Builders of small assembly and test machines need a guided electric linear actuator: a unit that pushes, pulls or lifts a tool along one straight line and keeps it from turning. They now pair a cylinder with a separate slide and lose time aligning the two. They want one unit that bolts down, takes the tool directly and stops at any point of its stroke.

It works indoors, in dry and lightly dusty air, in any position. A tool may jam, so the unit must survive its own motor's full push at either end without metal striking metal. Some users will fit their own motor, with a brake for example, so the motor must come off at a standard face. They also add their own magnetic switches, made for 4 mm round grooves, to signal both ends. Grease must be renewable with the unit bolted down.

We are a machining shop and need 500 a year. Simple dies are affordable; moulds and casting patterns are not. One fitter assembles each unit with hand tools.

| Item | Target or limit |
|---|---|
| Working stroke | 75 mm |
| Thrust | 300 N at 50 mm/s; 500 N peak |
| Speed, lightly loaded | 100 mm/s |
| Payload, lifted upright | 10 kg |
| Side load at full stroke | 30 N, moving the tool 0.25 mm at most |
| Smallest step | 0.05 mm or finer |
| Size retracted, without loose cable | 350 long, 120 wide, 80 mm high |
| Mass | 4 kg at most |
| Protection | IP40 |
| Supply | 24 to 48 V DC, 150 W |
| Machine base | four M6 screws from below, 56 across x 86 mm along |
| Tool | four M6 on 56 x 20 mm; two 4 mm pins, 56 mm apart |
| Motor face | NEMA 23 |

# The design

**What the loads come to**

Lifting 10 kg takes 98 N, so the 300 N thrust governs normal work. With the power on, the worst axial case is a jam. The side load is worst at full stroke, where the tool stands farthest from its guides.

**Decisions**

1. **Motor in line with the rod.** A motor beside the barrel would shorten the unit. But a 56.4 mm motor next to a 45 mm barrel needs its axis 50.7 mm away. On top, the unit becomes 33 + 50.7 + 28.2 = 112 mm high. At the side it becomes 54 + 50.7 + 28.2 = 133 mm wide. Both break the limits. In line, it is 318 mm long retracted, over the motor's rear screw heads.

2. **A 12 x 5 ball screw, driven directly.** With a 200-step motor, one step is 5/200 = 0.025 mm. 50 mm/s needs 600 rpm and 100 mm/s needs 1,200. A sliding screw of 3 mm lead would hold its load unpowered, but needs 2,000 rpm for 100 mm/s, where a stepper has lost much of its torque.
   - At 90% efficiency and 0.1 N m drag, 300 N needs 300 x 0.005/(2π x 0.9) + 0.1 = 0.37 N m. 500 N needs 0.54 N m.
   - On 48 V, I expect 1 N m from the motor at 600 rpm and 0.67 N m at 1,200.
   - Its 2 N m holding torque gives 2 x 2π x 0.9/0.005, about 2,300 N. That is the jam load for every piece in the thrust path. The jaw coupling is rated 5 N m.

3. **Two guide rods, not a keyed thrust rod.** A lone rod would rest on its front bush and the piston's rear band, 48.5 mm apart at full stroke. The band's 0.1 mm play would become 0.1 x 105/48.5 = 0.22 mm at the tool, before any bending or play in a key. Two 10 mm hardened rods, 84 mm apart, run in four ball bushes and also stop the nut from turning.
   - The bush centres are 60 mm apart and the tool face reaches 115.5 mm past the front pair. 30 N puts 30 x 175.5/60/2 = 44 N on each front bush, rated 372 N.
   - The rods bend 15 x 115.5² x 175.5/(3 x 210,000 x 491) = 0.11 mm. Without help from the thrust rod, 8 mm rods would bend 0.28 mm, over the target.
   - Each rod is 186 mm long. Even 2 mm past full stroke, its tail lies 3 mm behind the rear bush, so the balls stay covered. At home the tails pass the coupling housing with 8 mm to spare.

4. **A U-shaped block as guide and foot.** It holds the barrel in its channel and a guide rod in each wing. The rod axis is 33 mm above the base, leaving 4 mm under the 58 mm motor flange and a 10.5 mm floor under the barrel. Four M5 screws and two dowels join block and barrel. The floor drops 0.5 mm under the front cap, so only the barrel seats.

5. **Thrust goes through the barrel, not the motor.** Two 8 x 22 x 7 angular contact bearings sit back to back in the rear cap. A threaded gland clamps their outer rings; a lock nut and collar clamp the inner ones. Four M4 screws tie each cap to the barrel, taking 2,300/4 = 575 N each in a jam. The coupling housing carries only the motor's weight and torque.

6. **A hollow thrust rod over the screw.** The nut screws into an aluminium piston, and the 20 mm rod into the same M18 x 1 thread. Its 14 mm bore swallows the screw. Its thinnest section, at the thread relief, is π/4 x (16.6² - 14²) = 62 mm², so a jam gives 37 MPa. Tightening to 20 N m with threadlocker gives about 20/(0.17 x 0.018) = 6.5 kN of preload, well above the jam load, and 105 MPa in that section.

7. **Rubber before metal.** The piston has 2 mm of overtravel at each end, then meets a polyurethane ring standing 3 mm proud. In a jam the ring sees 2,300/314 mm² = 7.3 MPa.

8. **Switches, air and grease.** Two grooves in the barrel take the switches, and a magnet ring on the piston trips them. The rod displaces 24 cm³ of air per stroke, so a filtered M5 plug lets the barrel breathe. With the rod 30 mm out, the same hole opens onto bare screw for a grease needle. It sits 7 mm above the axis, so a small hex key passes over the guide rod. Sealed ball bushes would shut grease out, so the guides have open ones, with lip seals in the block's ends. A plugged M5 port in the top of each wing leads to the spacer between two bushes, which has a waist and cross holes. The 75 mm stroke then draws greased rod through both bushes, each 29 mm long. The port lies 6 mm outside the rod's axis, where the wall is 5.6 mm thick; right above the rod it is 3.5 mm, too thin for the plug's 5 mm thread.

9. **A plate that doesn't fight three rods.** The rods float in shallow seats, 0.2 mm wide of the guides and 0.65 mm wide of the thrust rod. The three M6 screws are tightened at home, where rods and bushes set the position.

**Making, at 500 a year**

- Barrel and guide block: 6063-T6 extrusions. A year takes 69 m and 51 m of net length, and the dies give grooves and wings without milling. Bores and seats are then machined.
- Coupling housing, front cap and end plate: milled 6061-T6. Rear cap: turned, then milled, with bearing seat, gland thread and spigots cut in one chucking. All six are anodised.
- Piston, thrust rod, rod end, gland, collar and spacers: turned, then the spacers cross-drilled. Wear bands and tip bush: turned acetal.
- Guide rods: hardened shaft, cut and tapped. Bumpers: slices of polyurethane tube.
- Bought: motor, coupling, ball screw, bearings, ball bushes, rod bush, seals, magnet, breather, plugs and fasteners.

**Cable**

One 6.5 mm four-core cable leaves the motor's rear end for a driver in the machine's cabinet. Nothing electrical moves with the tool.

**Assembly**

1. Fit dowel, bearings and bumper to the rear cap.
2. On the bench, join nut, piston, magnet, bands, tip bush, thrust rod and rod end, where spanners reach every flat.
3. Pass the screw through the bearings; add collar, lock nut and gland.
4. Add barrel, breather and front cap.
5. Screw on the coupling housing, then fit coupling and motor. The motor screws are driven from the front, along the barrel's corners. Clamp both hubs through the key holes and plug these.
6. Fill the guide block and screw it under the barrel. Push in the guide rods and tighten the plate at home. Grease the ball bushes through the ports in the wings and plug these.

Hand tools are enough for one fitter: the thrust rod's joints take 20 N m, and a vice presses in the rod bush, wiper and seals.

For service, the motor comes off once the hub is loosened, but a straight driver reaches its two lower screws only with the guide block off.

**Check against the brief**

The model still has no brake.

| Target | Verdict |
|---|---|
| Stroke 75 mm | met, with 2 mm spare at each end |
| 300 N at 50 mm/s, 500 N peak | to be tested; 0.37 and 0.54 N m needed, 1 N m expected |
| 100 mm/s | to be tested; 1,200 rpm |
| 10 kg upright | lifting to be tested with the thrust, 98 N; holding it unpowered missed, for want of a brake |
| 30 N sideways, 0.25 mm | to be tested; rods bend 0.11 mm, bush play adds to it |
| Step | met in one direction, 0.025 mm; to be tested on reversing, where I expect about 0.05 mm of play in the nut. That swallows two steps, so the nut must be ordered with oversize balls to take it up |
| Size | met without a brake, 318 x 108 x 71 mm |
| Mass | met without a brake, 3.6 kg |
| IP40 | to be tested |
| Supply | to be tested, at 24 V above all; motor set to 4 A a phase |
| Base, tool and motor faces | met: base M6 on 56 x 86 mm, tool M6 on 56 x 20 mm with pins 56 mm apart, motor holes 47.14 mm square round a 38.1 mm pilot; but a user's own motor needs M4 threads in its face (the usual plain 5 mm holes take longer screws and nuts) and an 8 x 25 mm shaft, as one of 21 mm ends under the coupling's clamp screw |
| Switches | grooves met, 4.3 mm round for 4 mm switches; switching to be tested |
| Greasing, bolted down | met; the screw through the breather's hole, the ball bushes through a port in each wing |
| Jam at either end | to be tested, the screw bearings above all; their static rating must first be checked against 2,300 N plus preload |

**Weak spots**

- The screw doesn't lock. Unpowered, 10 kg upright turns it with 98 x 0.005 x 0.9/2π = 0.07 N m against about 0.1 N m of drag, so it may sink onto the bumper. So every unit for upright or sloping work must have a spring-applied brake on its motor, be it ours or the user's own. Before release we must work out whether one fits the 0.4 kg still free and the 30 mm of length left once the thrust rod has grown by 2 mm (see below). A free fall through the whole stroke would peak near 6 kN by my estimate, still to be tested, and the screw bearings mustn't see that even once unless their static rating proves to cover it.
- There is no encoder. After a stall the machine must find its end switch again.
- The thrust rod's spanner flats reach the front bush at full stroke and enter it by 2 mm in the overtravel. Their edges must be rounded, or they may cut its lining.
- A jam squeezes a bumper by about 0.8 mm. At home this takes the thrust rod's front joint under the wiper; at full stroke the guide rods' tails can slip out of their rear seals' lips, and the open bushes have no other seals. Before release the thrust rod must grow by 2 mm and the guide rods by 4 mm, which cures both.
- The gap between plate and block closes to 10 mm at home. The machine must guard it.

design.py (build123d, millimetres) builds the pieces and their assembly, and ends with product, the parts list, where each made piece names the folder of its shop programs. Its other words: bodies: what moves as one, the first standing still; joins: how the copies of a body hold; joints: a tree, each at 0 in the pose drawn; stops: copies that meet at the end of a range; couples: gears, screws, belts and cables; cables: drawn only; order: each copy with the way it comes from, and how far; show: about six seconds of the product at work; stands: false if it is held, hung or bolted down; mounted: what a wall, door or bench holds; carries: the load of its use; yearly: how many are made in a year; spec: the ratings, loads, sizes and flows of such a product; drives: what moves each axis; tools: tool points with their payload; unit: two parts of one bought reducer or screw. Part 1 of 2:

FILE: design.py
"""Guided in-line electric cylinder: stepper motor, jaw coupling, 12 x 5 ball screw, twin guide rods, 75 mm stroke."""
import math

from build123d import *


# Pieces are built along z, which points toward the tool, with y up. In the product the rod runs along +y from the motor's face.
AXIS_HEIGHT = 33  # rod axis above the mounting face
STROKE = 75
EXTENDED = 32.5
LEAD_IN = 0.5  # chamfer on bores, spigots and shaft ends
EDGE = 0.3  # broken edges
SPIGOT_PLAY = 0.03  # taken off each centring spigot
CASE_T, CASE_OVER = 0.4, 0.08  # each wiper is bonded into a steel case, which is so much wider than its H7 seat
LIP_SQUEEZE = 0.1  # a wiper's lip gives this share of the section
DRILL_ANGLE = 140
PITCH = {3: 0.5, 4: 0.7, 5: 0.8, 6: 1}  # ISO coarse threads
CLEARANCE = {3: 3.4, 4: 4.5, 5: 5.5, 6: 6.6}
FINE_PITCH = 1  # gland, piston, rod and lock nut threads
RELIEF_W, RELIEF_DEPTH = 1.5, 0.7  # run-out groove of a fine thread
DOWEL_D, DOWEL_DRILL, DOWEL_PROUD, DOWEL_HOLE = 3, 2.8, 4, 4.5  # clocking pins
DOWEL_FREE = 3.05  # a pin is driven into H7 in one part and slips into this in the other, which shuts it in
DOWEL_R = 19.3  # the rear cap's pin lies below the axis and the front cap's beside it, so the barrel fits one way only

# Motor: NEMA 23 face (47.14 square, pilot 38.1)
MOTOR_W, MOTOR_L = 56.4, 80
MOTOR_HOLES, MOTOR_SCREW, MOTOR_SCREW_L, MOTOR_TAP = 47.14, 4, 16, 6
MOTOR_PILOT, MOTOR_PILOT_H = 38.1, 1.6
FRONT_BELL_L, REAR_BELL_L = 10, 13
BELL_CORNER_D, STATOR_CORNER_D, MOTOR_BLEND_R = 73.5, 69.5, 3  # the corners are turned off
STACK_L = MOTOR_L - FRONT_BELL_L - REAR_BELL_L
TIE_HOLES, TIE_D, TIE_L, TIE_SINK = 42, 3, 72, 1.5
BELL_NOTCH_D, BELL_NOTCH_DEPTH = 8, 1  # in the rear face, under the cable cover
MOTOR_SHAFT_D, MOTOR_SHAFT_L, MOTOR_FLAT = 8, 25, 0.5  # the longer stock shaft: one of 21 would end under the clamp screw
ROTOR_D, ROTOR_TEETH, ROTOR_CORE_D, AIR_GAP = 35, 50, 10, 0.15
POLES, POLE_W, SHOE_T, SHOE_ANGLE, YOKE_AF = 8, 6, 1.6, 39, 49
COIL_R, COIL_T, COIL_BUILD = 20, 4, 3.5
BELL_ROOM_AF, BELL_WALL, BELL_HUB_D = 51.4, 3, 27
INSULATOR_H, INSULATOR_T, BOARD_T, BOARD_BORE = 5.5, 1, 1.6, 38
WAVE_H, LEAD_SLOT_W, LEAD_SLOT_L = 0.7, 10, 3.5
COVER_W, COVER_TOP_W, COVER_L, COVER_TOP_L, COVER_H, COVER_WALL = 34, 27, 22.5, 18.5, 10, 1.5
COVER_SCREWS, COVER_SCREW_Z, COVER_SEAT, COVER_NOTCH_D = 27, -71, 6, 7.5
CABLE_D, CABLE_RISE, CORE_D = 6.5, 4.8, 1.5
FERRULE_D, FERRULE_L, FERRULE_COLLAR_D, FERRULE_COLLAR_L = 1.5, 8, 3.2, 6

# Coupling housing
HOUSING_W, HOUSING_L, HOUSING_R = 58, 56, 3
MOTOR_FLANGE_T, CAP_FLANGE_T = 10, 6
POCKET_L = HOUSING_L - MOTOR_FLANGE_T - CAP_FLANGE_T
HOUSING_H = 45  # ahead of the motor's flange it is as high as the barrel
RIB_W, WEB_H = 19, 25  # the cross between the flanges
POCKET_R = 2.5  # the cutter's radius in the corners at the tall flange
HOUSING_BORE, MOTOR_RECESS = 28, 2
DRIVER_D = 5  # way for a long straight blade to each motor screw, past the barrel's corner
SETTING_D, SETTING_DEPTH, SETTING_RISE = 3, 4, 7  # two pin holes in the cap flange's face, which the rear cap half covers
PLUG_Z = (23.5, 43.5)
PLUG_HOLE, PLUG_HEAD, PLUG_TALL, PLUG_CROWN = 10, 13, 1.6, 1  # stock domed hole plug, 10 mm
PLUG_L, PLUG_WALL, PLUG_BARB_D, PLUG_BARB_Z, PLUG_SLIT = 8, 1.05, 10.6, 3.8, 1.4
PLUG_LIP, PLUG_RELIEF_D = 2, 11.5  # the plug's barbs snap in under this lip

# Jaw coupling
COUPLING_D, COUPLING_L, HUB_L, JAW_ANGLE, JAW_BORE, SPIDER_BORE = 25, 30, 10, 54, 12, 9
CLAMP_SCREW, CLAMP_OFFSET, CLAMP_SEAT, CLAMP_SLIT, CLAMP_TURN = 3, 8, 3, 1, 26  # turned so far, the clamp screws point at the plugs
COUPLING_Y = 16.5
CLAMP_Z = (HUB_L / 2, COUPLING_L - HUB_L / 2)

# Barrel
BARREL_W, BARREL_L, BARREL_R = 45, 137, 2.5
BORE = 32
WAIST_W, WAIST_DEPTH = 26, 1  # a shallow flute runs along each side
SLOT_PITCH, SLOT_MOUTH = 16, 3.4
SLOT_D, SLOT_DROP = 4.3, 2.7  # C-slot for 4 mm round-groove magnetic switches
ENTRY_W, ENTRY_L = 5.5, 33  # the lips are milled away where a switch drops in
CAP_SCREW, CAP_SCREWS_X, CAP_SCREWS_Y, CAP_SINK_D, CAP_SINK = 4, 35, 18, 7.5, 4.5
CAP_TAP = 11
CORNER_SCREW, CORNER_HOLES = 5, 34
# The breather on the left side also closes the screw's grease hole. Key and needle pass over the guide rod. With the rod 30 or more out,
# the needle lays grease on the bare screw, and the nut runs over that place on its way home.
PORT_D, PORT_Z, PORT_RISE, BREATHER_L, BREATHER_HEAD = 5, 27, 7, 5, 8

# Rear cap and fixed bearing
REAR_CAP_T = 12
PILOT_L, REAR_SPIGOT_L, SHOULDER_BORE = 8.5, 3.5, 18
BEARING_BORE, BEARING_D, BEARING_W, INNER_RING_D, OUTER_RING_BORE = 8, 22, 7, 12.5, 17.5
BEARING_Z = REAR_CAP_T - 2 * BEARING_W  # the pair goes in from the motor's side, up to a shoulder level with the barrel's end
GLAND_THREAD, GLAND_RELIEF_D, GLAND_NOSE_D, GLAND_NOSE_L = 24, 24.4, 21.5, 0.5
GLAND_L = PILOT_L + BEARING_Z
GLAND_SLOT_W, GLAND_SLOT_DEPTH, GLAND_BITE = 3, 1.5, 0.5  # the bearings stand proud of their seat by the bite
COLLAR_D, COLLAR_L = 12, 2
LOCK_NUT_AF, LOCK_NUT_L, JOURNAL_L = 13, 4, 21  # thin hexagon nut M8 x 1

# Front cap
FRONT_CAP_T, BOSS_D, BOSS_H, WIPER_D = 8, 30, 3, 26
FRONT_SPIGOT_L, ROD_BUSH_D, ROD_BUSH_L, LIP_BORE, WIPER_L = 4, 23, 10, 21, 3
ROD_BUSH_OVER = 0.05  # the wrapped bush is sold oversize and takes its size from its H7 seat

# Bumpers of 90 Shore A polyurethane. A stall presses one with 7.3 MPa and by 0.8; a falling load (4 J) presses it by 1.6 of the 3 that it stands proud.
BUMPER_D, BUMPER_BORE, BUMPER_T = 29, 21, 4
BUMPER_SEAT_D, BUMPER_SINK = 29.2, 1  # the recess in each cap's spigot

# Ball screw
SCREW_D, LEAD, SCREW_L, BALL_D = 12, 5, 125, 2
DRIVE_END_D, TIP_D, TIP_L, TIP_PLAY = 6, 6, 9, 0.05
TIP_BUSH_D, TIP_BUSH_L = 13.7, 6
TIP_GROOVE_D, TIP_GROOVE_W, TIP_CLIP_T = 5.7, 0.8, 0.7  # DIN 471, 6 x 0.7
NUT_D, NUT_L, NOSE_THREAD, NOSE_L = 22, 36, 18, 10
NUT_SLOT_W, NUT_SLOT_DEPTH = 3, 2.5  # for a peg spanner that passes over the screw

# Piston
PISTON_D, PISTON_L = 31, 44.5
NUT_SEAT_L = NUT_L - NOSE_L  # the nut lies flush, so both land on the bumper
PISTON_AF, PISTON_FLAT_Z, PISTON_FLAT_L = 27, 12, 10
BAND_D, BAND_BORE, BAND_W, BAND_GAP, BAND_Z = 31.9, 28.8, 6, 2, (4, 35)
MAGNET_BORE, MAGNET_W, MAGNET_Z = 26, 4, 27
GROOVE_PLAY = 0.2

# Thrust rod and its end
ROD_D, ROD_PLAY, ROD_L = 20, 0.05, 105
ROD_BORE, ROD_THREAD_L, END_THREAD, END_THREAD_L, END_TAP = 14, 8, 16, 10, 12
ROD_FLAT_Z, ROD_FLAT_L = 9, 5  # flats beside the piston, which stay behind the bush through the stroke
END_L, END_AF = 10, 17
END_FLAT_L = 8.5  # an ordinary spanner goes on with the plate in place
ROD_TAP = 12  # depth of the M6 threads in all three rods

# Guide
BLOCK_W, BLOCK_L, BLOCK_Y = 108, 101, 116
FOOT_W, CHANNEL_W, BLOCK_R = 92, 46, 1
WING_TOP, WING_BOTTOM, STEP_TOP, STEP_X, WING_X = 13, -18, 9, 33.5, 36
MOUNT_SCREW, MOUNT_X, MOUNT_Z = 6, 56, 86
MOUNT_TAP = 13  # from below
BLOCK_SCREW, BLOCK_SCREWS_X, BLOCK_SCREWS_Z, BLOCK_SINK_D, BLOCK_SINK, BLOCK_TAP = 5, 33, (18, 68), 10, 5.5, 8.3
CAP_RELIEF, CAP_RELIEF_L = 0.5, 16  # the channel's floor is lowered under the front cap, so only the barrel seats on it
GUIDE_D, GUIDE_PLAY, GUIDE_L, GUIDE_PITCH = 10, 0.01, 186, 84  # 10 g6
BUSH_D, BUSH_L, BUSH_SINK = 19, 29, 6  # LM10, without seals, so that grease gets in from the spacer's side
CAGE_D, SPACER_D, SPACER_PLAY = 16, 18.8, 0.1
SPACER_WAIST_D, SPACER_WAIST_L, SPACER_HOLE = 17.4, 8, 4
GREASE_X = 48  # the port in each wing lies outside the rod's axis, where the wall takes most of the plug's thread: 4.2 of its 5 on the thin side
CLIP_GROOVE_D, CLIP_GROOVE_W, CLIP_T = 20, 1.1, 1  # DIN 472, 19 x 1
SEAL_L = 4
SEAL_SINK = BUSH_SINK - CLIP_T - SEAL_L  # it is pressed home on the circlip
SPACER_L = BLOCK_L - 2 * (BUSH_SINK + BUSH_L) - SPACER_PLAY

# End plate
PLATE_W, PLATE_H, PLATE_T = 102, 34, 10
PLATE_SCREW, PLATE_SINK_D, PLATE_SINK = 6, 14, 6.5
PLATE_SEAT, END_SEAT_D, GUIDE_SEAT_D = 1, 20.6, 10.2  # all three rods float in their seats until the screws are tightened at home
TOOL_SCREW, TOOL_X, TOOL_Y = 6, 56, 20
PIN_D, PIN_DRILL, PIN_DEPTH, PIN_SLOT_L = 4, 3.8, 5, 5.5

# Stations along the rod, from the motor's face
REAR_CAP_Y = HOUSING_L
BARREL_Y = REAR_CAP_Y + REAR_CAP_T
FRONT_CAP_Y = BARREL_Y + BARREL_L
BEARING_Y = REAR_CAP_Y + BEARING_Z
SCREW_Y = BEARING_Y + 2 * BEARING_W  # the screw's shoulder
REAR_STOP_Y = BARREL_Y + REAR_SPIGOT_L - BUMPER_SINK + BUMPER_T  # the bumpers' faces
FRONT_STOP_Y = FRONT_CAP_Y - FRONT_SPIGOT_L + BUMPER_SINK - BUMPER_T
OVERTRAVEL = (FRONT_STOP_Y - REAR_STOP_Y - PISTON_L - STROKE) / 2  # 2 beyond each end of the stroke; braking from 100 mm/s at 5 m/s2 takes 1
PISTON_Y = REAR_STOP_Y + OVERTRAVEL + EXTENDED
ROD_Y = PISTON_Y + PISTON_L - ROD_THREAD_L
END_Y = ROD_Y + ROD_L
PLATE_Y = END_Y + END_L - PLATE_SEAT
GUIDE_Y = PLATE_Y + PLATE_SEAT - GUIDE_L
SHANK_L = SCREW_Y - (COUPLING_Y + COUPLING_L - HUB_L)

UP = (Align.CENTER, Align.CENTER, Align.MIN)
DOWN = (Align.CENTER, Align.CENTER, Align.MAX)


def grid(width, height):
    """The four corners of a centred hole pattern."""
    return [(sx * width / 2, sy * height / 2) for sx, sy in ((-1, -1), (1, -1), (1, 1), (-1, 1))]


REAR_DOWEL, FRONT_DOWEL = (0, -DOWEL_R), (DOWEL_R, 0)
CAP_SCREWS = grid(CAP_SCREWS_X, CAP_SCREWS_Y)
CORNERS = grid(CORNER_HOLES, CORNER_HOLES)
MOTOR_CORNERS = grid(MOTOR_HOLES, MOTOR_HOLES)
SETTING_HOLES = [(side * BARREL_W / 2, -side * SETTING_RISE) for side in (-1, 1)]
PORT = (BARREL_W / 2 - WAIST_DEPTH, PORT_RISE, PORT_Z)
TIES = grid(TIE_HOLES, TIE_HOLES)
TOOL_HOLES = grid(TOOL_X, TOOL_Y)
GUIDES = [(-GUIDE_PITCH / 2, 0), (GUIDE_PITCH / 2, 0)]
MOUNT_HOLES = [(x, BLOCK_L / 2 + z) for x, z in grid(MOUNT_X, MOUNT_Z)]  # x, z
BLOCK_SCREWS = [(side * BLOCK_SCREWS_X / 2, z) for z in BLOCK_SCREWS_Z for side in (-1, 1)]  # x, z on the block
BLOCK_DOWELS = [(0, z) for z in BLOCK_SCREWS_Z]
BLOCK_ON_BARREL = BLOCK_Y - BARREL_Y


def facing(way, x=0, y=0, z=0):
    """A place on a piece's face that looks that way."""
    turn = {"front": (0, 0, 0), "rear": (180, 0, 0), "top": (-90, 0, 0), "bottom": (90, 0, 0), "left": (0, 90, 0)}[way]
    return Location((x, y, z), turn)


def drill_point(d):
    return d / 2 / math.tan(math.radians(DRILL_ANGLE / 2))


def tap_drill_depth(d, depth):
    return depth + 2 * PITCH[d]


def turned(*outline):
    """A solid of revolution about z from (diameter, z) points."""
    with BuildPart() as body:
        with BuildSketch(Plane.XZ):
            Polygon(*[(d / 2, z) for d, z in outline], align=None)
        revolve(axis=Axis.Z)
    return body.part


def drilled_hole(d, depth):
    return turned((0, 0), (d, 0), (d, -depth), (0, -depth - drill_point(d)))


def blind_hole(d, depth, drill, drilled):
    """A tapped or reamed hole down from z = 0, with the rest of its drilled hole and the drill's point."""
    return turned((0, 0), (d, 0), (d, -depth), (drill, -depth), (drill, -drilled), (0, -drilled - drill_point(drill)))


def tapped_hole(d, depth):
    return blind_hole(d, depth, d - PITCH[d], tap_drill_depth(d, depth))


def dowel_hole(d=DOWEL_D):
    return blind_hole(d, DOWEL_HOLE, DOWEL_DRILL, DOWEL_HOLE + LEAD_IN)


def rims(part, d, *levels):
    """The circular edges of that diameter at those heights."""
    return [e for e in part.edges().filter_by(GeomType.CIRCLE) if abs(2 * e.radius - d) < 1e-3 and any(abs(e.arc_center.Z - z) < 1e-3 and abs(e.center().Z - z) < 1e-3 for z in levels)]


def ring(d, bore, length, edge=0):
    with BuildPart() as part:
        with BuildSketch():
            Circle(d / 2)
            Circle(bore / 2, mode=Mode.SUBTRACT)
        extrude(amount=length)
        if edge:
            chamfer(part.edges().filter_by(GeomType.CIRCLE), edge)
    return part.part


def spanner_flats(across, z, length):
    """What is milled from a round piece to leave two flats from that height up."""
    with BuildPart() as waste:
        with Locations(*[(0, side * across, z) for side in (-1, 1)]):
            Box(across, across, length, align=UP)
    return waste.part


def sector(d, bore, angle):
    """A part of a ring, centred on +x."""
    half = math.radians(angle / 2)
    with BuildSketch() as flat:
        Circle(d / 2)
        Circle(bore / 2, mode=Mode.SUBTRACT)
        Polygon((0, 0), (d, -d * math.tan(half)), (d, d * math.tan(half)), align=None, mode=Mode.INTERSECT)
    return flat.sketch


# ---------------------------------------------------------------- made pieces

def barrel_section(bore=BORE, stock=0):
    """The extruded profile: bore, two switch slots and a flute on each side. Stock lies on the underside, which seats in the guide block."""
    with BuildSketch() as section:
        RectangleRounded(BARREL_W, BARREL_W, BARREL_R)
        if stock:
            Rectangle(BARREL_W - 2 * BARREL_R, BARREL_W / 2 + stock, align=(Align.CENTER, Align.MAX))
        Circle(bore / 2, mode=Mode.SUBTRACT)
        with Locations(*[(side * SLOT_PITCH / 2, BARREL_W / 2 - SLOT_DROP) for side in (-1, 1)]):
            Circle(SLOT_D / 2, mode=Mode.SUBTRACT)
            Rectangle(SLOT_MOUTH, 2 * SLOT_DROP, align=(Align.CENTER, Align.MIN), mode=Mode.SUBTRACT)
        with PolarLocations((BARREL_W - WAIST_DEPTH) / 2, 2):
            Trapezoid(WAIST_W, WAIST_DEPTH, 45, rotation=90, mode=Mode.SUBTRACT)
    return section.sketch


def make_barrel():
    half = BARREL_W / 2
    with BuildPart() as barrel:
        extrude(barrel_section(), amount=BARREL_L)
        chamfer(rims(barrel, BORE, 0, BARREL_L), LEAD_IN)
        for way, z, pin in (("rear", 0, REAR_DOWEL), ("front", BARREL_L, FRONT_DOWEL)):
            with Locations(*[facing(way, x, y, z) for x, y in CAP_SCREWS]):
                add(tapped_hole(CAP_SCREW, CAP_TAP), mode=Mode.SUBTRACT)
            with Locations(facing(way, *pin, z)):
                add(dowel_hole(DOWEL_FREE), mode=Mode.SUBTRACT)
        with BuildSketch(Plane.XZ.offset(-half)):  # one switch drops in at each end
            with Locations((-SLOT_PITCH / 2, 0), (SLOT_PITCH / 2, BARREL_L)):
                SlotOverall(2 * ENTRY_L, ENTRY_W, rotation=90)
        extrude(amount=SLOT_DROP, mode=Mode.SUBTRACT)
        with Locations(*[facing("bottom", x, -half, BLOCK_ON_BARREL + z) for x, z in BLOCK_SCREWS]):
            add(tapped_hole(BLOCK_SCREW, BLOCK_TAP), mode=Mode.SUBTRACT)
        with Locations(*[facing("bottom", x, -half, BLOCK_ON_BARREL + z) for x, z in BLOCK_DOWELS]):
            add(dowel_hole(DOWEL_FREE), mode=Mode.SUBTRACT)
        with Locations(facing("left", *PORT)):
            Cylinder(PORT_D / 2, half, align=DOWN, mode=Mode.SUBTRACT)
    return barrel.part


def block_section(bore=BUSH_D, stock=0):
    """The extruded U: a foot, a channel for the barrel, and a stepped wing on each side. Stock lies on the foot and the channel's floor."""
    right = [(FOOT_W / 2, -AXIS_HEIGHT - stock), (FOOT_W / 2, WING_BOTTOM), (BLOCK_W / 2, WING_BOTTOM), (BLOCK_W / 2, WING_TOP),
             (WING_X, WING_TOP), (STEP_X, STEP_TOP), (CHANNEL_W / 2, STEP_TOP), (CHANNEL_W / 2, -BARREL_W / 2 + stock)]
    with BuildSketch() as section:
        Polygon(*right, *[(-x, y) for x, y in reversed(right)], align=None)
        fillet([v for v in section.vertices() if abs(v.X) > CHANNEL_W / 2 + 1 and v.Y > -AXIS_HEIGHT + 1], BLOCK_R)
        chamfer([v for v in section.vertices() if abs(abs(v.X) - CHANNEL_W / 2) < 0.01 and v.Y > 0], LEAD_IN)
        with Locations(*GUIDES):
            Circle(bore / 2, mode=Mode.SUBTRACT)
    return section.sketch


def make_guide_block():
    with BuildPart() as block:
        extrude(block_section(), amount=BLOCK_L)
        chamfer(rims(block, BUSH_D, 0, BLOCK_L), LEAD_IN)
        with Locations(*[(x, y, z) for x, y in GUIDES for z in (BUSH_SINK - CLIP_GROOVE_W, BLOCK_L - BUSH_SINK)]):
            Cylinder(CLIP_GROOVE_D / 2, CLIP_GROOVE_W, align=UP, mode=Mode.SUBTRACT)
        with Locations(*[facing("bottom", x, -AXIS_HEIGHT, z) for x, z in MOUNT_HOLES]):
            Hole((MOUNT_SCREW - PITCH[MOUNT_SCREW]) / 2)
            Cylinder(MOUNT_SCREW / 2, MOUNT_TAP, align=DOWN, mode=Mode.SUBTRACT)
        with Locations(*[facing("bottom", x, -AXIS_HEIGHT, z) for x, z in BLOCK_SCREWS]):
            CounterBoreHole(CLEARANCE[BLOCK_SCREW] / 2, BLOCK_SINK_D / 2, BLOCK_SINK)
        with Locations(*[facing("top", side * GREASE_X, WING_TOP, BLOCK_L / 2) for side in (-1, 1)]):  # grease ports, down into the bores
            Cylinder(PORT_D / 2, WING_TOP, align=DOWN, mode=Mode.SUBTRACT)
        with Locations(*[facing("top", x, -BARREL_W / 2, z) for x, z in BLOCK_DOWELS]):
            add(dowel_hole(), mode=Mode.SUBTRACT)
        with BuildSketch(Plane.XZ.offset(BARREL_W / 2)):
            with Locations((0, BLOCK_L)):
                RectangleRounded(CHANNEL_W, 2 * CAP_RELIEF_L, CAP_RELIEF_L / 2)
        extrude(amount=CAP_RELIEF, mode=Mode.SUBTRACT)
    return block.part


def make_end_plate():
    with BuildPart() as plate:
        Box(PLATE_W, PLATE_H, PLATE_T, align=UP)
        chamfer(plate.faces().filter_by(Plane.XY).edges(), EDGE)
        with Locations(*[(x, y, PLATE_T) for x, y in (*GUIDES, (0, 0))]):
            CounterBoreHole(CLEARANCE[PLATE_SCREW] / 2, PLATE_SINK_D / 2, PLATE_SINK)
        with Locations(*GUIDES):
            Cylinder(GUIDE_SEAT_D / 2, PLATE_SEAT, align=UP, mode=Mode.SUBTRACT)
        Cylinder(END_SEAT_D / 2, PLATE_SEAT, align=UP, mode=Mode.SUBTRACT)
        with Locations(*TOOL_HOLES):
            Hole(TOOL_SCREW / 2)
        chamfer(rims(plate, PLATE_SINK_D, PLATE_T) + rims(plate, GUIDE_SEAT_D, 0) + rims(plate, END_SEAT_D, 0) + rims(plate, TOOL_SCREW, 0, PLATE_T), EDGE)
        with Locations((TOOL_X / 2, 0, PLATE_T)):  # the tool's dowel hole and slot
            add(blind_hole(PIN_D, PIN_DEPTH, PIN_DRILL, PIN_DEPTH + LEAD_IN), mode=Mode.SUBTRACT)
        with BuildSketch(Plane.XY.offset(PLATE_T)):
            with Locations((-TOOL_X / 2, 0)):
                SlotOverall(PIN_SLOT_L, PIN_D)
        extrude(amount=-PIN_DEPTH, mode=Mode.SUBTRACT)
    return plate.part


def make_front_cap():
    spigot, top = BORE - SPIGOT_PLAY, FRONT_CAP_T + BOSS_H
    with BuildPart() as cap:
        with BuildSketch():
            RectangleRounded(BARREL_W, BARREL_W, BARREL_R)
        extrude(amount=FRONT_CAP_T)
        chamfer(cap.faces().filter_by(Plane.XY).edges(), EDGE)
        Cylinder(spigot / 2, FRONT_SPIGOT_L, align=DOWN)
        Cylinder(BOSS_D / 2, top, align=UP)
        Hole(LIP_BORE / 2)
        with Locations((0, 0, -FRONT_SPIGOT_L)):
            Cylinder(BUMPER_SEAT_D / 2, BUMPER_SINK, align=UP, mode=Mode.SUBTRACT)
            Cylinder(ROD_BUSH_D / 2, BUMPER_SINK + ROD_BUSH_L, align=UP, mode=Mode.SUBTRACT)
        with Locations((0, 0, top)):
            Cylinder(WIPER_D / 2, WIPER_L, align=DOWN, mode=Mode.SUBTRACT)
        chamfer(rims(cap, spigot, -FRONT_SPIGOT_L) + rims(cap, ROD_BUSH_D, BUMPER_SINK - FRONT_SPIGOT_L), LEAD_IN)
        chamfer(rims(cap, BOSS_D, top) + rims(cap, WIPER_D, top) + rims(cap, BUMPER_SEAT_D, -FRONT_SPIGOT_L), EDGE)
        with Locations(*[(x, y, FRONT_CAP_T) for x, y in CAP_SCREWS]):
            CounterBoreHole(CLEARANCE[CAP_SCREW] / 2, CAP_SINK_D / 2, CAP_SINK)
        with Locations(*CORNERS):  # for a flange or foot, when the cylinder is sold without its guide
            Hole(CORNER_SCREW / 2)
        with Locations(facing("rear", *FRONT_DOWEL)):
            add(dowel_hole(), mode=Mode.SUBTRACT)
    return cap.part


def make_rear_cap():
    spigot, pilot, top = BORE - SPIGOT_PLAY, HOUSING_BORE - SPIGOT_PLAY, REAR_CAP_T + REAR_SPIGOT_L
    with BuildPart() as cap:
        with BuildSketch():
            RectangleRounded(BARREL_W, BARREL_W, BARREL_R)
        extrude(amount=REAR_CAP_T)
        chamfer(cap.faces().filter_by(Plane.XY).edges(), EDGE)
        Cylinder(pilot / 2, PILOT_L, align=DOWN)
        Cylinder(spigot / 2, top, align=UP)
        Hole(SHOULDER_BORE / 2)
        with Locations((0, 0, BEARING_Z)):
            Cylinder(BEARING_D / 2, 2 * BEARING_W, align=UP, mode=Mode.SUBTRACT)
            Cylinder(GLAND_THREAD / 2, GLAND_L, align=DOWN, mode=Mode.SUBTRACT)
        with Locations((0, 0, BEARING_Z + GLAND_BITE)):  # the thread runs out into this groove, so the gland goes home on the bearings
            Cylinder(GLAND_RELIEF_D / 2, RELIEF_W + GLAND_BITE, align=DOWN, mode=Mode.SUBTRACT)
        with Locations((0, 0, top)):
            Cylinder(BUMPER_SEAT_D / 2, BUMPER_SINK, align=DOWN, mode=Mode.SUBTRACT)
        chamfer(rims(cap, spigot, top) + rims(cap, pilot, -PILOT_L), LEAD_IN)
        chamfer(rims(cap, BEARING_D, BEARING_Z + GLAND_BITE) + rims(cap, GLAND_THREAD, -PILOT_L) + rims(cap, BUMPER_SEAT_D, top), EDGE)
        with Locations(*[facing("rear", x, y) for x, y in CAP_SCREWS]):
            CounterBoreHole(CLEARANCE[CAP_SCREW] / 2, CAP_SINK_D / 2, CAP_SINK)
        with Locations(*CORNERS):
            Hole(CORNER_SCREW / 2)
        with Locations(REAR_DOWEL):  # one pin clocks both barrel and housing
            Hole(DOWEL_D / 2)
    return cap.part


def make_coupling_housing():
    with BuildPart() as housing:
        with BuildSketch():
            RectangleRounded(HOUSING_W, HOUSING_W, HOUSING_R)
        extrude(amount=MOTOR_FLANGE_T)
        with BuildSketch(Plane.XY.offset(MOTOR_FLANGE_T)):
            RectangleRounded(HOUSING_W, HOUSING_H, HOUSING_R)
        extrude(amount=HOUSING_L - MOTOR_FLANGE_T)
        ends = housing.faces().sort_by(Axis.Z)
        chamfer(ends[0].edges() + ends[-1].edges(), EDGE)
        for side in (-1, 1):  # four corner pockets for the screw heads
            with BuildSketch(Plane.XZ.offset(side * WEB_H / 2)) as pockets:
                with Locations((0, MOTOR_FLANGE_T + POCKET_L / 2)):
                    with GridLocations(RIB_W + HOUSING_W, 0, 2, 1):
                        Rectangle(HOUSING_W, POCKET_L)
                fillet(pockets.vertices().group_by(Axis.Y)[0], POCKET_R)
            extrude(amount=side * HOUSING_W / 2, mode=Mode.SUBTRACT)
        Hole(HOUSING_BORE / 2)
        Cylinder(MOTOR_PILOT / 2, MOTOR_RECESS, align=UP, mode=Mode.SUBTRACT)
        chamfer(rims(housing, HOUSING_BORE, HOUSING_L, MOTOR_RECESS) + rims(housing, MOTOR_PILOT, 0), LEAD_IN)
        with Locations(*MOTOR_CORNERS):
            Cylinder(CLEARANCE[MOTOR_SCREW] / 2, MOTOR_FLANGE_T, align=UP, mode=Mode.SUBTRACT)
        with Locations(*[(x, y, HOUSING_L) for x, y in MOTOR_CORNERS]):
            Cylinder(DRIVER_D / 2, CAP_FLANGE_T, align=DOWN, mode=Mode.SUBTRACT)
        with Locations(*[(x, y, HOUSING_L) for x, y in SETTING_HOLES]):
            add(drilled_hole(SETTING_D, SETTING_DEPTH), mode=Mode.SUBTRACT)
        with Locations(*CORNERS):  # on through the motor's flange, so that a straight driver reaches these screws
            Hole(CLEARANCE[CORNER_SCREW] / 2)
        with Locations(*[facing("top", 0, HOUSING_H / 2, z) for z in PLUG_Z]):  # key holes over the coupling's clamp screws
            Cylinder(PLUG_HOLE / 2, PLUG_LIP, align=DOWN, mode=Mode.SUBTRACT)
            with Locations((0, 0, -PLUG_LIP)):
                Cylinder(PLUG_RELIEF_D / 2, HOUSING_H / 2 - PLUG_LIP, align=DOWN, mode=Mode.SUBTRACT)
        with Locations((*REAR_DOWEL, HOUSING_L)):
            add(dowel_hole(DOWEL_FREE), mode=Mode.SUBTRACT)
    return housing.part


def make_bearing_gland():
    with BuildPart() as gland:
        Cylinder(GLAND_NOSE_D / 2, GLAND_NOSE_L, align=UP)
        with Locations((0, 0, GLAND_L)):
            Cylinder(GLAND_THREAD / 2, GLAND_L - GLAND_NOSE_L, align=DOWN)
        chamfer(rims(gland, GLAND_THREAD, GLAND_NOSE_L, GLAND_L), RELIEF_DEPTH)
        Hole(SHOULDER_BORE / 2)
        with Locations((0, 0, GLAND_L)):  # for a peg spanner that passes over the lock nut
            Box(2 * GLAND_THREAD, GLAND_SLOT_W, GLAND_SLOT_DEPTH, align=DOWN, mode=Mode.SUBTRACT)
    return gland.part


def make_bearing_collar():
    with BuildPart() as collar:
        Cylinder(COLLAR_D / 2, COLLAR_L, align=UP)
        Hole(BEARING_BORE / 2)
        chamfer(rims(collar, COLLAR_D, 0, COLLAR_L) + rims(collar, BEARING_BORE, COLLAR_L), EDGE)
    return collar.part


PISTON_GROOVES = [(BAND_Z[0], BAND_W, BAND_BORE), (MAGNET_Z, MAGNET_W, MAGNET_BORE), (BAND_Z[1], BAND_W, BAND_BORE)]  # z, width and bore of each ring


def make_piston():
    with BuildPart() as piston:
        Cylinder(PISTON_D / 2, PISTON_L, align=UP)
        Hole(NOSE_THREAD / 2)  # one thread takes the nut's nose and the thrust rod
        Cylinder(NUT_D / 2, NUT_SEAT_L, align=UP, mode=Mode.SUBTRACT)
        chamfer(rims(piston, PISTON_D, 0, PISTON_L) + rims(piston, NUT_D, 0), LEAD_IN)
        for z, width, bore in PISTON_GROOVES:
            with BuildSketch(Plane.XY.offset(z - GROOVE_PLAY / 2)):
                Circle(PISTON_D)
                Circle(bore / 2, mode=Mode.SUBTRACT)
            extrude(amount=width + GROOVE_PLAY, mode=Mode.SUBTRACT)
        add(spanner_flats(PISTON_AF, PISTON_FLAT_Z, PISTON_FLAT_L), mode=Mode.SUBTRACT)
    return piston.part


def make_wear_band():
    with BuildPart() as band:
        with BuildSketch():
            Circle(BAND_D / 2)
            Circle(BAND_BORE / 2, mode=Mode.SUBTRACT)
        extrude(amount=BAND_W)
        chamfer(rims(band, BAND_D, 0, BAND_W), EDGE)
        with Locations((0, BAND_D / 2)):  # the gap lets it spring on, and lets air pass
            Box(BAND_GAP, BAND_D / 2, BAND_W, align=UP, mode=Mode.SUBTRACT)
    return band.part


def make_tip_bush():
    with BuildPart() as bush:
        Cylinder(TIP_BUSH_D / 2, TIP_BUSH_L, align=UP)
        chamfer(bush.edges().filter_by(GeomType.CIRCLE), LEAD_IN)
        Hole(TIP_D / 2)
        chamfer(rims(bush, TIP_D, 0), EDGE)
    return bush.part


def make_thrust_rod():
    d = ROD_D - ROD_PLAY
    with BuildPart() as rod:
        Cylinder(NOSE_THREAD / 2, ROD_THREAD_L - RELIEF_W, align=UP)
        Cylinder(NOSE_THREAD / 2 - RELIEF_DEPTH, ROD_THREAD_L, align=UP)
        with Locations((0, 0, ROD_L)):
            Cylinder(d / 2, ROD_L - ROD_THREAD_L, align=DOWN)
            Hole(ROD_BORE / 2)
            Cylinder((END_THREAD - FINE_PITCH) / 2, END_TAP + 2 * FINE_PITCH, align=DOWN, mode=Mode.SUBTRACT)
            Cylinder(END_THREAD / 2, END_TAP, align=DOWN, mode=Mode.SUBTRACT)
        chamfer(rims(rod, NOSE_THREAD, 0), RELIEF_DEPTH)
        chamfer(rims(rod, d, ROD_L) + rims(rod, ROD_BORE, 0) + rims(rod, END_THREAD, ROD_L), EDGE)
        add(spanner_flats(END_AF, ROD_FLAT_Z, ROD_FLAT_L), mode=Mode.SUBTRACT)
    return rod.part


def make_rod_end():
    d = ROD_D - ROD_PLAY
    with BuildPart() as end:
        Cylinder(d / 2, END_L, align=UP)
        Cylinder(END_THREAD / 2 - RELIEF_DEPTH, RELIEF_W, align=DOWN)
        with Locations((0, 0, -RELIEF_W)):
            Cylinder(END_THREAD / 2, END_THREAD_L - RELIEF_W, align=DOWN)
        chamfer(rims(end, END_THREAD, -END_THREAD_L), RELIEF_DEPTH)
        chamfer(rims(end, d, END_L), LEAD_IN)
        add(spanner_flats(END_AF, END_L - END_FLAT_L, END_FLAT_L), mode=Mode.SUBTRACT)
        with Locations((0, 0, END_L)):
            add(tapped_hole(PLATE_SCREW, ROD_TAP), mode=Mode.SUBTRACT)
    return end.part


def make_guide_rod():
    with BuildPart() as rod:
        Cylinder((GUIDE_D - GUIDE_PLAY) / 2, GUIDE_L, align=UP)
        chamfer(rims(rod, GUIDE_D - GUIDE_PLAY, 0), LEAD_IN)
        chamfer(rims(rod, GUIDE_D - GUIDE_PLAY, GUIDE_L), EDGE)
        with Locations((0, 0, GUIDE_L)):
            add(tapped_hole(PLATE_SCREW, ROD_TAP), mode=Mode.SUBTRACT)
    return rod.part


def make_bush_spacer():
    """Grease runs round its waist and in through the cross holes, however it has turned."""
    with BuildPart() as spacer:
        Cylinder(SPACER_D / 2, SPACER_L, align=UP)
        chamfer(spacer.edges().filter_by(GeomType.CIRCLE), EDGE)
        with Locations((0, 0, (SPACER_L - SPACER_WAIST_L) / 2)):
            add(ring(BUSH_D, SPACER_WAIST_D, SPACER_WAIST_L), mode=Mode.SUBTRACT)
        with Locations(facing("top", z=SPACER_L / 2)):
            Cylinder(SPACER_HOLE / 2, BUSH_D, mode=Mode.SUBTRACT)
        Hole(CAGE_D / 2)
    return spacer.part


def make_bumper():
    with BuildPart() as bumper:
        with BuildSketch():
            Circle(BUMPER_D / 2)
            Circle(BUMPER_BORE / 2, mode=Mode.SUBTRACT)
        extrude(amount=BUMPER_T)
    return bumper.part


# ---------------------------------------------------------------- the motor, bought as one unit; z = 0 is its face

STACK_FRONT, STACK_REAR = -FRONT_BELL_L, REAR_BELL_L - MOTOR_L
MOTOR_BEARING_Z = (STACK_FRONT + 1, STACK_REAR - 1 - BEARING_W)
BOARD_Z = STACK_REAR - INSULATOR_H - BOARD_T
LEAD_SLOT_Z = BELL_WALL - MOTOR_L + LEAD_SLOT_L / 2
CORES_X = [(k - 1.5) * LEAD_SLOT_W / 4 for k in range(4)]
PAD_Y = (BOARD_BORE + YOKE_AF) / 4


def motor_outline(corner_d):
    with BuildSketch() as outline:
        Rectangle(MOTOR_W, MOTOR_W)
        Circle(corner_d / 2, mode=Mode.INTERSECT)
        fillet(outline.vertices(), MOTOR_BLEND_R)
    return outline.sketch


def octagon(across_flats):
    with BuildSketch() as flat:
        RegularPolygon(across_flats / 2, POLES, major_radius=False, rotation=180 / POLES)
    return flat.sketch


def make_motor_front_bell():
    with BuildPart() as bell:
        extrude(motor_outline(BELL_CORNER_D), amount=-FRONT_BELL_L)
        chamfer(bell.faces().filter_by(Plane.XY).edges(), EDGE)
        Cylinder((MOTOR_PILOT - SPIGOT_PLAY) / 2, MOTOR_PILOT_H, align=UP)
        chamfer(rims(bell, MOTOR_PILOT - SPIGOT_PLAY, MOTOR_PILOT_H), EDGE)
        with BuildSketch(Plane.XY.offset(STACK_FRONT)):
            add(octagon(BELL_ROOM_AF))
        extrude(amount=FRONT_BELL_L - BELL_WALL, mode=Mode.SUBTRACT)
        with Locations((0, 0, MOTOR_BEARING_Z[0])):
            Cylinder(BELL_HUB_D / 2, BEARING_W, align=UP)
            Cylinder(BEARING_D / 2, BEARING_W, align=UP, mode=Mode.SUBTRACT)
            Cylinder(SHOULDER_BORE / 2, BEARING_W + 1, align=UP, mode=Mode.SUBTRACT)
        Hole(MOTOR_SHAFT_D / 2 + 0.5)
        with Locations(*MOTOR_CORNERS):
            Cylinder(MOTOR_SCREW / 2, MOTOR_TAP, align=DOWN, mode=Mode.SUBTRACT)
        with Locations(*[(x, y, STACK_FRONT) for x, y in TIES]):
            Cylinder(TIE_D / 2, FRONT_BELL_L - MOTOR_TAP, align=UP, mode=Mode.SUBTRACT)
    return bell.part


def make_motor_stator():
    bore = ROTOR_D + 2 * AIR_GAP
    with BuildPart() as stator:
        with BuildSketch(Plane.XY.offset(STACK_REAR)):
            add(motor_outline(STATOR_CORNER_D))
            add(octagon(YOKE_AF), mode=Mode.SUBTRACT)
            with PolarLocations((bore + SHOE_T) / 2, POLES):
                Rectangle((YOKE_AF - bore) / 2, POLE_W, align=(Align.MIN, Align.CENTER))
            with PolarLocations(0, POLES):
                add(sector(bore + 2 * SHOE_T, bore, SHOE_ANGLE))
            for tooth in range(-2, 3):  # six teeth on each pole
                with PolarLocations(bore / 2, POLES, tooth * 360 / ROTOR_TEETH):
                    Rectangle(1.2, 1.1, mode=Mode.SUBTRACT)
            with Locations(*TIES):
                Circle(TIE_D / 2 + 0.1, mode=Mode.SUBTRACT)
        extrude(amount=STACK_L)
    return stator.part


def make_motor_coil():
    """On the pole along +x."""
    window = STACK_L + 2 * INSULATOR_T
    with BuildPart() as coil:
        with BuildSketch(Plane.YZ.offset(COIL_R)):
            with Locations((0, STACK_REAR + STACK_L / 2)):
                RectangleRounded(POLE_W + 2 * COIL_BUILD, window + 2 * COIL_BUILD, COIL_BUILD + 1)
                Rectangle(POLE_W, window, mode=Mode.SUBTRACT)
        extrude(amount=COIL_T)
    return coil.part


def make_motor_insulator():
    inner = ROTOR_D + 2 * AIR_GAP + SHOE_T
    with BuildPart() as insulator:
        with BuildSketch():
            add(octagon(BELL_ROOM_AF - 0.4))
            add(octagon(YOKE_AF - 0.4), mode=Mode.SUBTRACT)
            with PolarLocations(0, POLES):
                add(sector(inner + 2 * INSULATOR_T, inner, SHOE_ANGLE))
        extrude(amount=INSULATOR_H)
        with PolarLocations((inner + INSULATOR_T) / 2, POLES):
            Box((YOKE_AF - inner) / 2, POLE_W, INSULATOR_T, align=(Align.MIN, Align.CENTER, Align.MIN))
    return insulator.part


def make_motor_board():
    """The ring that joins the coils into two phases, with a pad for each core of the cable."""
    with BuildPart() as board:
        with BuildSketch(Plane.XY.offset(BOARD_Z)):
            add(octagon(BELL_ROOM_AF - 0.4))
            Circle(BOARD_BORE / 2, mode=Mode.SUBTRACT)
            with PolarLocations(PAD_Y, POLES, 180 / POLES):
                Circle(0.6, mode=Mode.SUBTRACT)  # coil ends
        extrude(amount=BOARD_T)
        with Locations(*[(x, PAD_Y, BOARD_Z) for x in CORES_X]):
            Box(CORE_D, 3, 0.3, align=DOWN)
    return board.part


def make_motor_rotor():
    """Two stacks, each a magnet disc between two toothed cups that are half a tooth apart."""
    magnet, gap = 2, 1
    cup = (STACK_L - 2 * magnet - 3 * gap) / 4
    with BuildPart() as rotor:
        with Locations((0, 0, STACK_REAR + gap)):
            Cylinder(ROTOR_D / 2 - 2, STACK_L - 2 * gap, align=UP)
        z = STACK_REAR + gap
        for shift, after in ((0, magnet), (0.5, gap), (0.5, magnet), (0, 0)):
            with BuildSketch(Plane.XY.offset(z)):
                Circle(ROTOR_D / 2)
                with PolarLocations(ROTOR_D / 2, ROTOR_TEETH, shift * 360 / ROTOR_TEETH):
                    Rectangle(1.6, 1.2, mode=Mode.SUBTRACT)
            extrude(amount=cup)
            z += cup + after
        Hole(ROTOR_CORE_D / 2)
    return rotor.part


def make_motor_shaft():
    front, rear = MOTOR_BEARING_Z
    with BuildPart() as shaft:
        with Locations((0, 0, rear)):
            Cylinder(MOTOR_SHAFT_D / 2, MOTOR_SHAFT_L - rear, align=UP)
        chamfer(shaft.edges().filter_by(GeomType.CIRCLE), EDGE)
        with Locations((0, 0, front)):
            Cylinder(ROTOR_CORE_D / 2, front - rear - BEARING_W, align=DOWN)
        with Locations((0, -MOTOR_SHAFT_D + MOTOR_FLAT, MOTOR_SHAFT_L)):
            Box(MOTOR_SHAFT_D, MOTOR_SHAFT_D, 1.5 * HUB_L, align=DOWN, mode=Mode.SUBTRACT)
    return shaft.part


def make_motor_wave_washer():
    return ring(BEARING_D - 0.4, SHOULDER_BORE, WAVE_H)


def make_motor_rear_bell():
    with BuildPart() as bell:
        with BuildSketch(Plane.XY.offset(-MOTOR_L)):
            add(motor_outline(BELL_CORNER_D))
        extrude(amount=REAR_BELL_L)
        chamfer(bell.faces().filter_by(Plane.XY).edges(), EDGE)
        with BuildSketch(Plane.XY.offset(STACK_REAR)):
            add(octagon(BELL_ROOM_AF))
        extrude(amount=BELL_WALL - REAR_BELL_L, mode=Mode.SUBTRACT)
        with Locations((0, 0, MOTOR_BEARING_Z[1] + BEARING_W)):
            Cylinder(BELL_HUB_D / 2, REAR_BELL_L - BELL_WALL, align=DOWN)
            Cylinder(BEARING_D / 2, BEARING_W + WAVE_H, align=DOWN, mode=Mode.SUBTRACT)
        with Locations(*[facing("rear", x, y, -MOTOR_L) for x, y in TIES]):
            CounterBoreHole(TIE_D / 2 + 0.1, TIE_D + 0.2, TIE_SINK)
        with Locations((0, MOTOR_W / 2, -MOTOR_L)):
            Cylinder(BELL_NOTCH_D / 2, BELL_NOTCH_DEPTH, align=UP, mode=Mode.SUBTRACT)
        with Locations(facing("top", 0, MOTOR_W / 2, LEAD_SLOT_Z)):
            Box(LEAD_SLOT_W + 1, LEAD_SLOT_L, BELL_WALL, align=DOWN, mode=Mode.SUBTRACT)
        with Locations(*[facing("top", side * COVER_SCREWS / 2, MOTOR_W / 2, COVER_SCREW_Z) for side in (-1, 1)]):
            Cylinder(TIE_D / 2, 4.2, align=DOWN, mode=Mode.SUBTRACT)
    return bell.part


def make_cable_cover():
    base, rear = MOTOR_W / 2, -MOTOR_L
    with BuildPart() as cover:
        with BuildSketch(Plane.XY.offset(rear)):
            Polygon((COVER_W / 2, base), (COVER_W / 2, base + COVER_SEAT), (COVER_TOP_W / 2, base + COVER_H),
                    (-COVER_TOP_W / 2, base + COVER_H), (-COVER_W / 2, base + COVER_SEAT), (-COVER_W / 2, base), align=None)
        extrude(amount=COVER_L)
        with BuildSketch(Plane.YZ):  # sloping back
            Polygon((base + COVER_SEAT / 2, rear), (base + COVER_H, rear), (base + COVER_H, rear + COVER_L - COVER_TOP_L), align=None)
        extrude(amount=COVER_W, both=True, mode=Mode.SUBTRACT)
        chamfer(cover.faces().sort_by(Axis.Z)[-1].edges().sort_by(Axis.Y)[1:], LEAD_IN)
        with BuildSketch(Plane.YZ):  # room for the cores
            Polygon((base, rear + COVER_WALL), (base + COVER_SEAT / 2, rear + COVER_WALL), (base + COVER_H - COVER_WALL, rear + COVER_L - COVER_TOP_L + COVER_WALL / 2),
                    (base + COVER_H - COVER_WALL, rear + COVER_L - 3 * COVER_WALL), (base, rear + COVER_L - 3 * COVER_WALL), align=None)
        extrude(amount=(COVER_SCREWS - COVER_NOTCH_D) / 2 - COVER_WALL, both=True, mode=Mode.SUBTRACT)
        with Locations((0, base + CABLE_RISE, rear + COVER_L)):  # the thick front wall grips the cable
            Cylinder(CABLE_D / 2, 4 * COVER_WALL, align=DOWN, mode=Mode.SUBTRACT)
        with Locations(*[facing("top", side * COVER_SCREWS / 2, base + COVER_SEAT, COVER_SCREW_Z) for side in (-1, 1)]):
            Cylinder(COVER_NOTCH_D / 2, COVER_H, align=UP, mode=Mode.SUBTRACT)
            Hole(TIE_D / 2 + 0.1)
    return cover.part


def make_ferrule():
    return turned((0, 0), (FERRULE_COLLAR_D, 0), (FERRULE_COLLAR_D, FERRULE_COLLAR_L - 1), (FERRULE_D, FERRULE_COLLAR_L),
                  (FERRULE_D, FERRULE_COLLAR_L + FERRULE_L), (0, FERRULE_COLLAR_L + FERRULE_L))


# ---------------------------------------------------------------- other bought parts

def coupling_hub(bore, way):
    """A slit hub from z = 0 that reaches toward the other one: way is 1 or -1."""
    with BuildPart() as hub:
        with BuildSketch():
            Circle(COUPLING_D / 2)
            Circle(bore / 2, mode=Mode.SUBTRACT)
        extrude(amount=way * HUB_L)
        chamfer(rims(hub, COUPLING_D, 0) + rims(hub, bore, 0), EDGE)
        Box(COUPLING_D, CLAMP_SLIT, 2 * HUB_L, align=(Align.MIN, Align.CENTER, Align.CENTER), mode=Mode.SUBTRACT)
        with BuildSketch(Plane.XY.offset(way * HUB_L)):
            with PolarLocations(0, 2, way * 45):
                add(sector(COUPLING_D, JAW_BORE, JAW_ANGLE))
        extrude(amount=way * (COUPLING_L - 2 * HUB_L - 1))
        with Locations(facing("top", CLAMP_OFFSET, CLAMP_SEAT, way * HUB_L / 2)):
            Cylinder(CLAMP_SCREW, COUPLING_D, align=UP, mode=Mode.SUBTRACT)
            Cylinder(CLEARANCE[CLAMP_SCREW] / 2, CLAMP_SEAT, align=DOWN, mode=Mode.SUBTRACT)
            Hole(CLAMP_SCREW / 2)
    return hub.part


def make_motor_hub():
    return coupling_hub(MOTOR_SHAFT_D, 1)


def make_screw_hub():
    return coupling_hub(DRIVE_END_D, -1)


def make_spider():
    with BuildPart() as spider:
        with BuildSketch():
            Circle(JAW_BORE / 2)
            with PolarLocations(0, 4):
                add(sector(COUPLING_D - 0.4, SPIDER_BORE, 90 - JAW_ANGLE))
            Circle(SPIDER_BORE / 2, mode=Mode.SUBTRACT)
        extrude(amount=COUPLING_L - 2 * HUB_L)
    return spider.part


def make_ball_screw():
    """z = 0 is the shoulder on the fixed bearing."""
    tip, groove = TIP_D - TIP_PLAY, SCREW_L + TIP_BUSH_L + TIP_PLAY
    with BuildPart() as track:  # one turn of the ball track
        with BuildLine():
            Helix(LEAD, LEAD, SCREW_D / 2)
        with BuildSketch(Plane.XZ):
            with Locations((SCREW_D / 2 + 0.2, 0)):
                Circle(BALL_D / 2 + 0.1)
        sweep(is_frenet=True)
    with BuildPart() as screw:
        Cylinder(SCREW_D / 2, SCREW_L, align=UP)
        Cylinder(BEARING_BORE / 2, JOURNAL_L, align=DOWN)
        Cylinder(DRIVE_END_D / 2, SHANK_L, align=DOWN)
        Cylinder(tip / 2, SCREW_L + TIP_L, align=UP)
        chamfer(rims(screw, SCREW_D, 0, SCREW_L) + rims(screw, BEARING_BORE, -JOURNAL_L) + rims(screw, DRIVE_END_D, -SHANK_L) + rims(screw, tip, SCREW_L + TIP_L), LEAD_IN)
        with Locations((0, 0, groove)):
            add(ring(SCREW_D, TIP_GROOVE_D, TIP_GROOVE_W), mode=Mode.SUBTRACT)
        with Locations(*[Location((0, 0, (turn + 0.5) * LEAD), (0, 0, 45)) for turn in range(SCREW_L // LEAD)]):
            add(track.part, mode=Mode.SUBTRACT)
    return screw.part


def make_ball_nut():
    """It has no wipers: the barrel is closed, and grease must get in from the screw."""
    with BuildPart() as nut:
        Cylinder((NUT_D - SPIGOT_PLAY) / 2, NUT_SEAT_L, align=UP)
        Cylinder(NOSE_THREAD / 2 - RELIEF_DEPTH, NUT_L, align=UP)
        with Locations((0, 0, NUT_L)):
            Cylinder(NOSE_THREAD / 2, NOSE_L - RELIEF_W, align=DOWN)
        chamfer(rims(nut, NUT_D - SPIGOT_PLAY, 0, NUT_SEAT_L), EDGE)
        chamfer(rims(nut, NOSE_THREAD, NUT_L), LEAD_IN)
        Hole(SCREW_D / 2)
        Box(NUT_D, NUT_SLOT_W, NUT_SLOT_DEPTH, align=UP, mode=Mode.SUBTRACT)
        for circuit in range(3):  # a return insert lies sunk over each circuit of balls
            with Locations(Location((0, 0, LEAD * (1.5 + 4 / 3 * circuit)), (0, 0, 60 + 120 * circuit))):
                with Locations(facing("top", y=NUT_D / 2)):
                    Cylinder(3, 1, align=DOWN, mode=Mode.SUBTRACT)
    return nut.part


def make_inner_ring():
    return ring(INNER_RING_D, BEARING_BORE, BEARING_W, EDGE)


def make_outer_ring():
    with BuildPart() as outer:
        add(ring(BEARING_D, OUTER_RING_BORE, BEARING_W, EDGE))
        with Locations((0, 0, LEAD_IN)):
            add(ring(OUTER_RING_BORE + 1, INNER_RING_D + 0.1, BEARING_W - 2 * LEAD_IN))
    return outer.part


def make_lock_nut():
    corners, bevel = LOCK_NUT_AF + 2, 0.8
    with BuildPart() as nut:
        with BuildSketch():
            RegularPolygon(LOCK_NUT_AF / 2, 6, major_radius=False)
        extrude(amount=LOCK_NUT_L)
        add(turned((BEARING_BORE, 0), (LOCK_NUT_AF, 0), (corners, bevel), (corners, LOCK_NUT_L - bevel), (LOCK_NUT_AF, LOCK_NUT_L), (BEARING_BORE, LOCK_NUT_L)), mode=Mode.INTERSECT)
    return nut.part


def make_magnet():
    with BuildPart() as magnet:
        add(ring(PISTON_D - 0.4, MAGNET_BORE, MAGNET_W))
        with Locations((0, -PISTON_D / 2)):
            Box(1, PISTON_D / 2, MAGNET_W, align=UP, mode=Mode.SUBTRACT)
    return magnet.part


def make_rod_bush():
    return ring(ROD_BUSH_D + ROD_BUSH_OVER, ROD_D, ROD_BUSH_L, EDGE)


def wiper_case(seat, rod, length):
    """A drawn steel cup, pressed in with its floor first."""
    d, inside = seat + CASE_OVER, seat - 2 * CASE_T
    return turned((rod + 2, 0), (d - 2 * EDGE, 0), (d, EDGE), (d, length), (inside, length), (inside, CASE_T), (rod + 2, CASE_T))


def make_wiper_case():
    return wiper_case(WIPER_D, ROD_D, WIPER_L)


def make_wiper():
    d, lip = WIPER_D - 2 * CASE_T, ROD_D - LIP_SQUEEZE * (WIPER_D - ROD_D)
    return turned((ROD_D + 1, CASE_T), (d, CASE_T), (d, WIPER_L), (WIPER_D - 2, WIPER_L), (WIPER_D - 3, WIPER_L / 2),
                  (ROD_D + 1, WIPER_L - EDGE), (lip, WIPER_L - EDGE), (ROD_D + 1, WIPER_L / 2))

def make_bush_sleeve():
    span, groove_w, groove_d = 22, 1.3, 18
    with BuildPart() as sleeve:
        add(ring(BUSH_D, CAGE_D, BUSH_L))
        chamfer(rims(sleeve, BUSH_D, 0, BUSH_L), EDGE)
        with Locations((0, 0, (BUSH_L - span) / 2), (0, 0, (BUSH_L + span) / 2 - groove_w)):
            add(ring(2 * BUSH_D, groove_d, groove_w), mode=Mode.SUBTRACT)
    return sleeve.part


def make_bush_cage():
    return ring(CAGE_D, GUIDE_D + 0.02, BUSH_L - 2 * LEAD_IN)


def make_guide_seal_case():
    return wiper_case(BUSH_D, GUIDE_D, SEAL_L)


def make_guide_seal():
    d, lip = BUSH_D - 2 * CASE_T, GUIDE_D - LIP_SQUEEZE * (BUSH_D - GUIDE_D)
    return turned((GUIDE_D + 2, CASE_T), (d, CASE_T), (d, SEAL_L), (GUIDE_D + 2, SEAL_L), (lip, SEAL_L / 3))


def make_bush_circlip():
    outer, lug, back, hole, gap = CLIP_GROOVE_D / 2, 4.1, 2.2, 2, 5
    reach, across = outer - lug + hole, gap / 2 + hole
    turn = math.asin(across / reach)
    with BuildPart() as clip:
        with BuildSketch() as flat:
            Circle(outer + back)
            with Locations((0, -0.2 * back)):
                Circle(outer - 0.8 * back, mode=Mode.SUBTRACT)  # the ring thins toward its lugs
            with Locations(Location((0, 0, 0), (0, 0, math.degrees(turn)))):
                with Locations((-gap / 4, -outer)):
                    Rectangle(2 * hole + gap / 2, 2 * lug)
            mirror(about=Plane.YZ)
            Circle(outer, mode=Mode.INTERSECT)
            Rectangle(gap, 2 * outer, align=(Align.CENTER, Align.MAX), mode=Mode.SUBTRACT)
            fillet(flat.vertices(), 0.2 * back)
            with Locations(*[(side * across, -reach * math.cos(turn)) for side in (-1, 1)]):
                Circle(hole / 2, mode=Mode.SUBTRACT)
        extrude(amount=CLIP_T)
    return clip.part


def make_tip_circlip():
    inner, lug, back, hole, wide, gap = TIP_GROOVE_D / 2, 2.7, 1.3, 1.2, 2.2, 1.4
    across = (gap + wide) / 2
    with BuildPart() as clip:
        with BuildSketch():
            with Locations((0, 0.2 * back)):
                Circle(inner + 0.8 * back)
            with Locations((-across, -0.6 * inner), (across, -0.6 * inner)):
                Rectangle(wide, inner + lug, align=(Align.CENTER, Align.MAX))
            Circle(inner + lug, mode=Mode.INTERSECT)
            Circle(inner, mode=Mode.SUBTRACT)
            Rectangle(gap, inner + 2 * lug, align=(Align.CENTER, Align.MAX), mode=Mode.SUBTRACT)
            with Locations(*[(side * across, -math.sqrt((inner + lug - hole) ** 2 - across**2)) for side in (-1, 1)]):
                Circle(hole / 2, mode=Mode.SUBTRACT)
        extrude(amount=TIP_CLIP_T)
    return clip.part


def make_plug():
    stem, rim, root = PLUG_HOLE - 0.1, PLUG_TALL - PLUG_CROWN, 0.8
    bore = stem - 2 * PLUG_WALL
    with BuildPart() as plug:
        with BuildSketch(Plane.XZ):
            with BuildLine():
                Polyline((0, PLUG_TALL), (0, 0), (PLUG_HEAD / 2, 0), (PLUG_HEAD / 2, rim))
                TangentArc((0, PLUG_TALL), (PLUG_HEAD / 2, rim), tangent=(1, 0))
            make_face()
        revolve(axis=Axis.Z)
        add(turned((bore, 0), (stem, 0), (stem, -root / 2), (PLUG_BARB_D, -PLUG_BARB_Z), (stem - 1, -PLUG_L), (bore, -PLUG_L)))
        with Locations((0, 0, -root)):  # four fingers
            with PolarLocations(0, 2, angular_range=180):
                Box(PLUG_HEAD, PLUG_SLIT, PLUG_L, align=DOWN, mode=Mode.SUBTRACT)
    return plug.part


def shank(d, length):
    with BuildPart() as part:
        Cylinder(d / 2, length, align=DOWN)
        chamfer(rims(part, d, -length), 0.1 * d)
    return part.part


def cap_screw(d, length):
    """ISO 4762."""
    head, key = {3: (5.5, 2.5), 4: (7, 3), 5: (8.5, 4), 6: (10, 5)}[d]
    with BuildPart() as screw:
        Cylinder(head / 2, d, align=UP)
        chamfer(rims(screw, head, d), 0.09 * d)
        add(shank(d, length))
        with BuildSketch(Plane.XY.offset(d)):
            RegularPolygon(key / 2, 6, major_radius=False)
        extrude(amount=-0.55 * d, mode=Mode.SUBTRACT)
    return screw.part


def pan_screw(length):
    """ISO 7045, M3."""
    head, height = 5.6, 2.4
    with BuildPart() as screw:
        Cylinder(head / 2, height, align=UP)
        fillet(rims(screw, head, height), height / 2)
        add(shank(TIE_D, length))
        with Locations((0, 0, height)):
            Box(3, 0.7, 1.4, align=DOWN, mode=Mode.SUBTRACT)
            Box(0.7, 3, 1.4, align=DOWN, mode=Mode.SUBTRACT)
    return screw.part


def make_port_plug():
    """Breather and grease plugs share this shape. The breather's flat head seats in the barrel's flute, level with the side, and keeps the tip 1 short of the bore."""
    with BuildPart() as plug:
        Cylinder(BREATHER_HEAD / 2, WAIST_DEPTH, align=UP)
        chamfer(rims(plug, BREATHER_HEAD, WAIST_DEPTH), EDGE)
        add(shank(PORT_D, BREATHER_L))
        with BuildSketch(Plane.XY.offset(WAIST_DEPTH)):
            RegularPolygon(PORT_D / 4, 6, major_radius=False)
        extrude(amount=-BREATHER_L / 2, mode=Mode.SUBTRACT)
    return plug.part


def dowel(length):
    """ISO 2338."""
    with BuildPart() as pin:
        Cylinder(DOWEL_D / 2, length, align=UP)
        chamfer(pin.edges().filter_by(GeomType.CIRCLE), EDGE)
    return pin.part


WASHER_T = 0.9
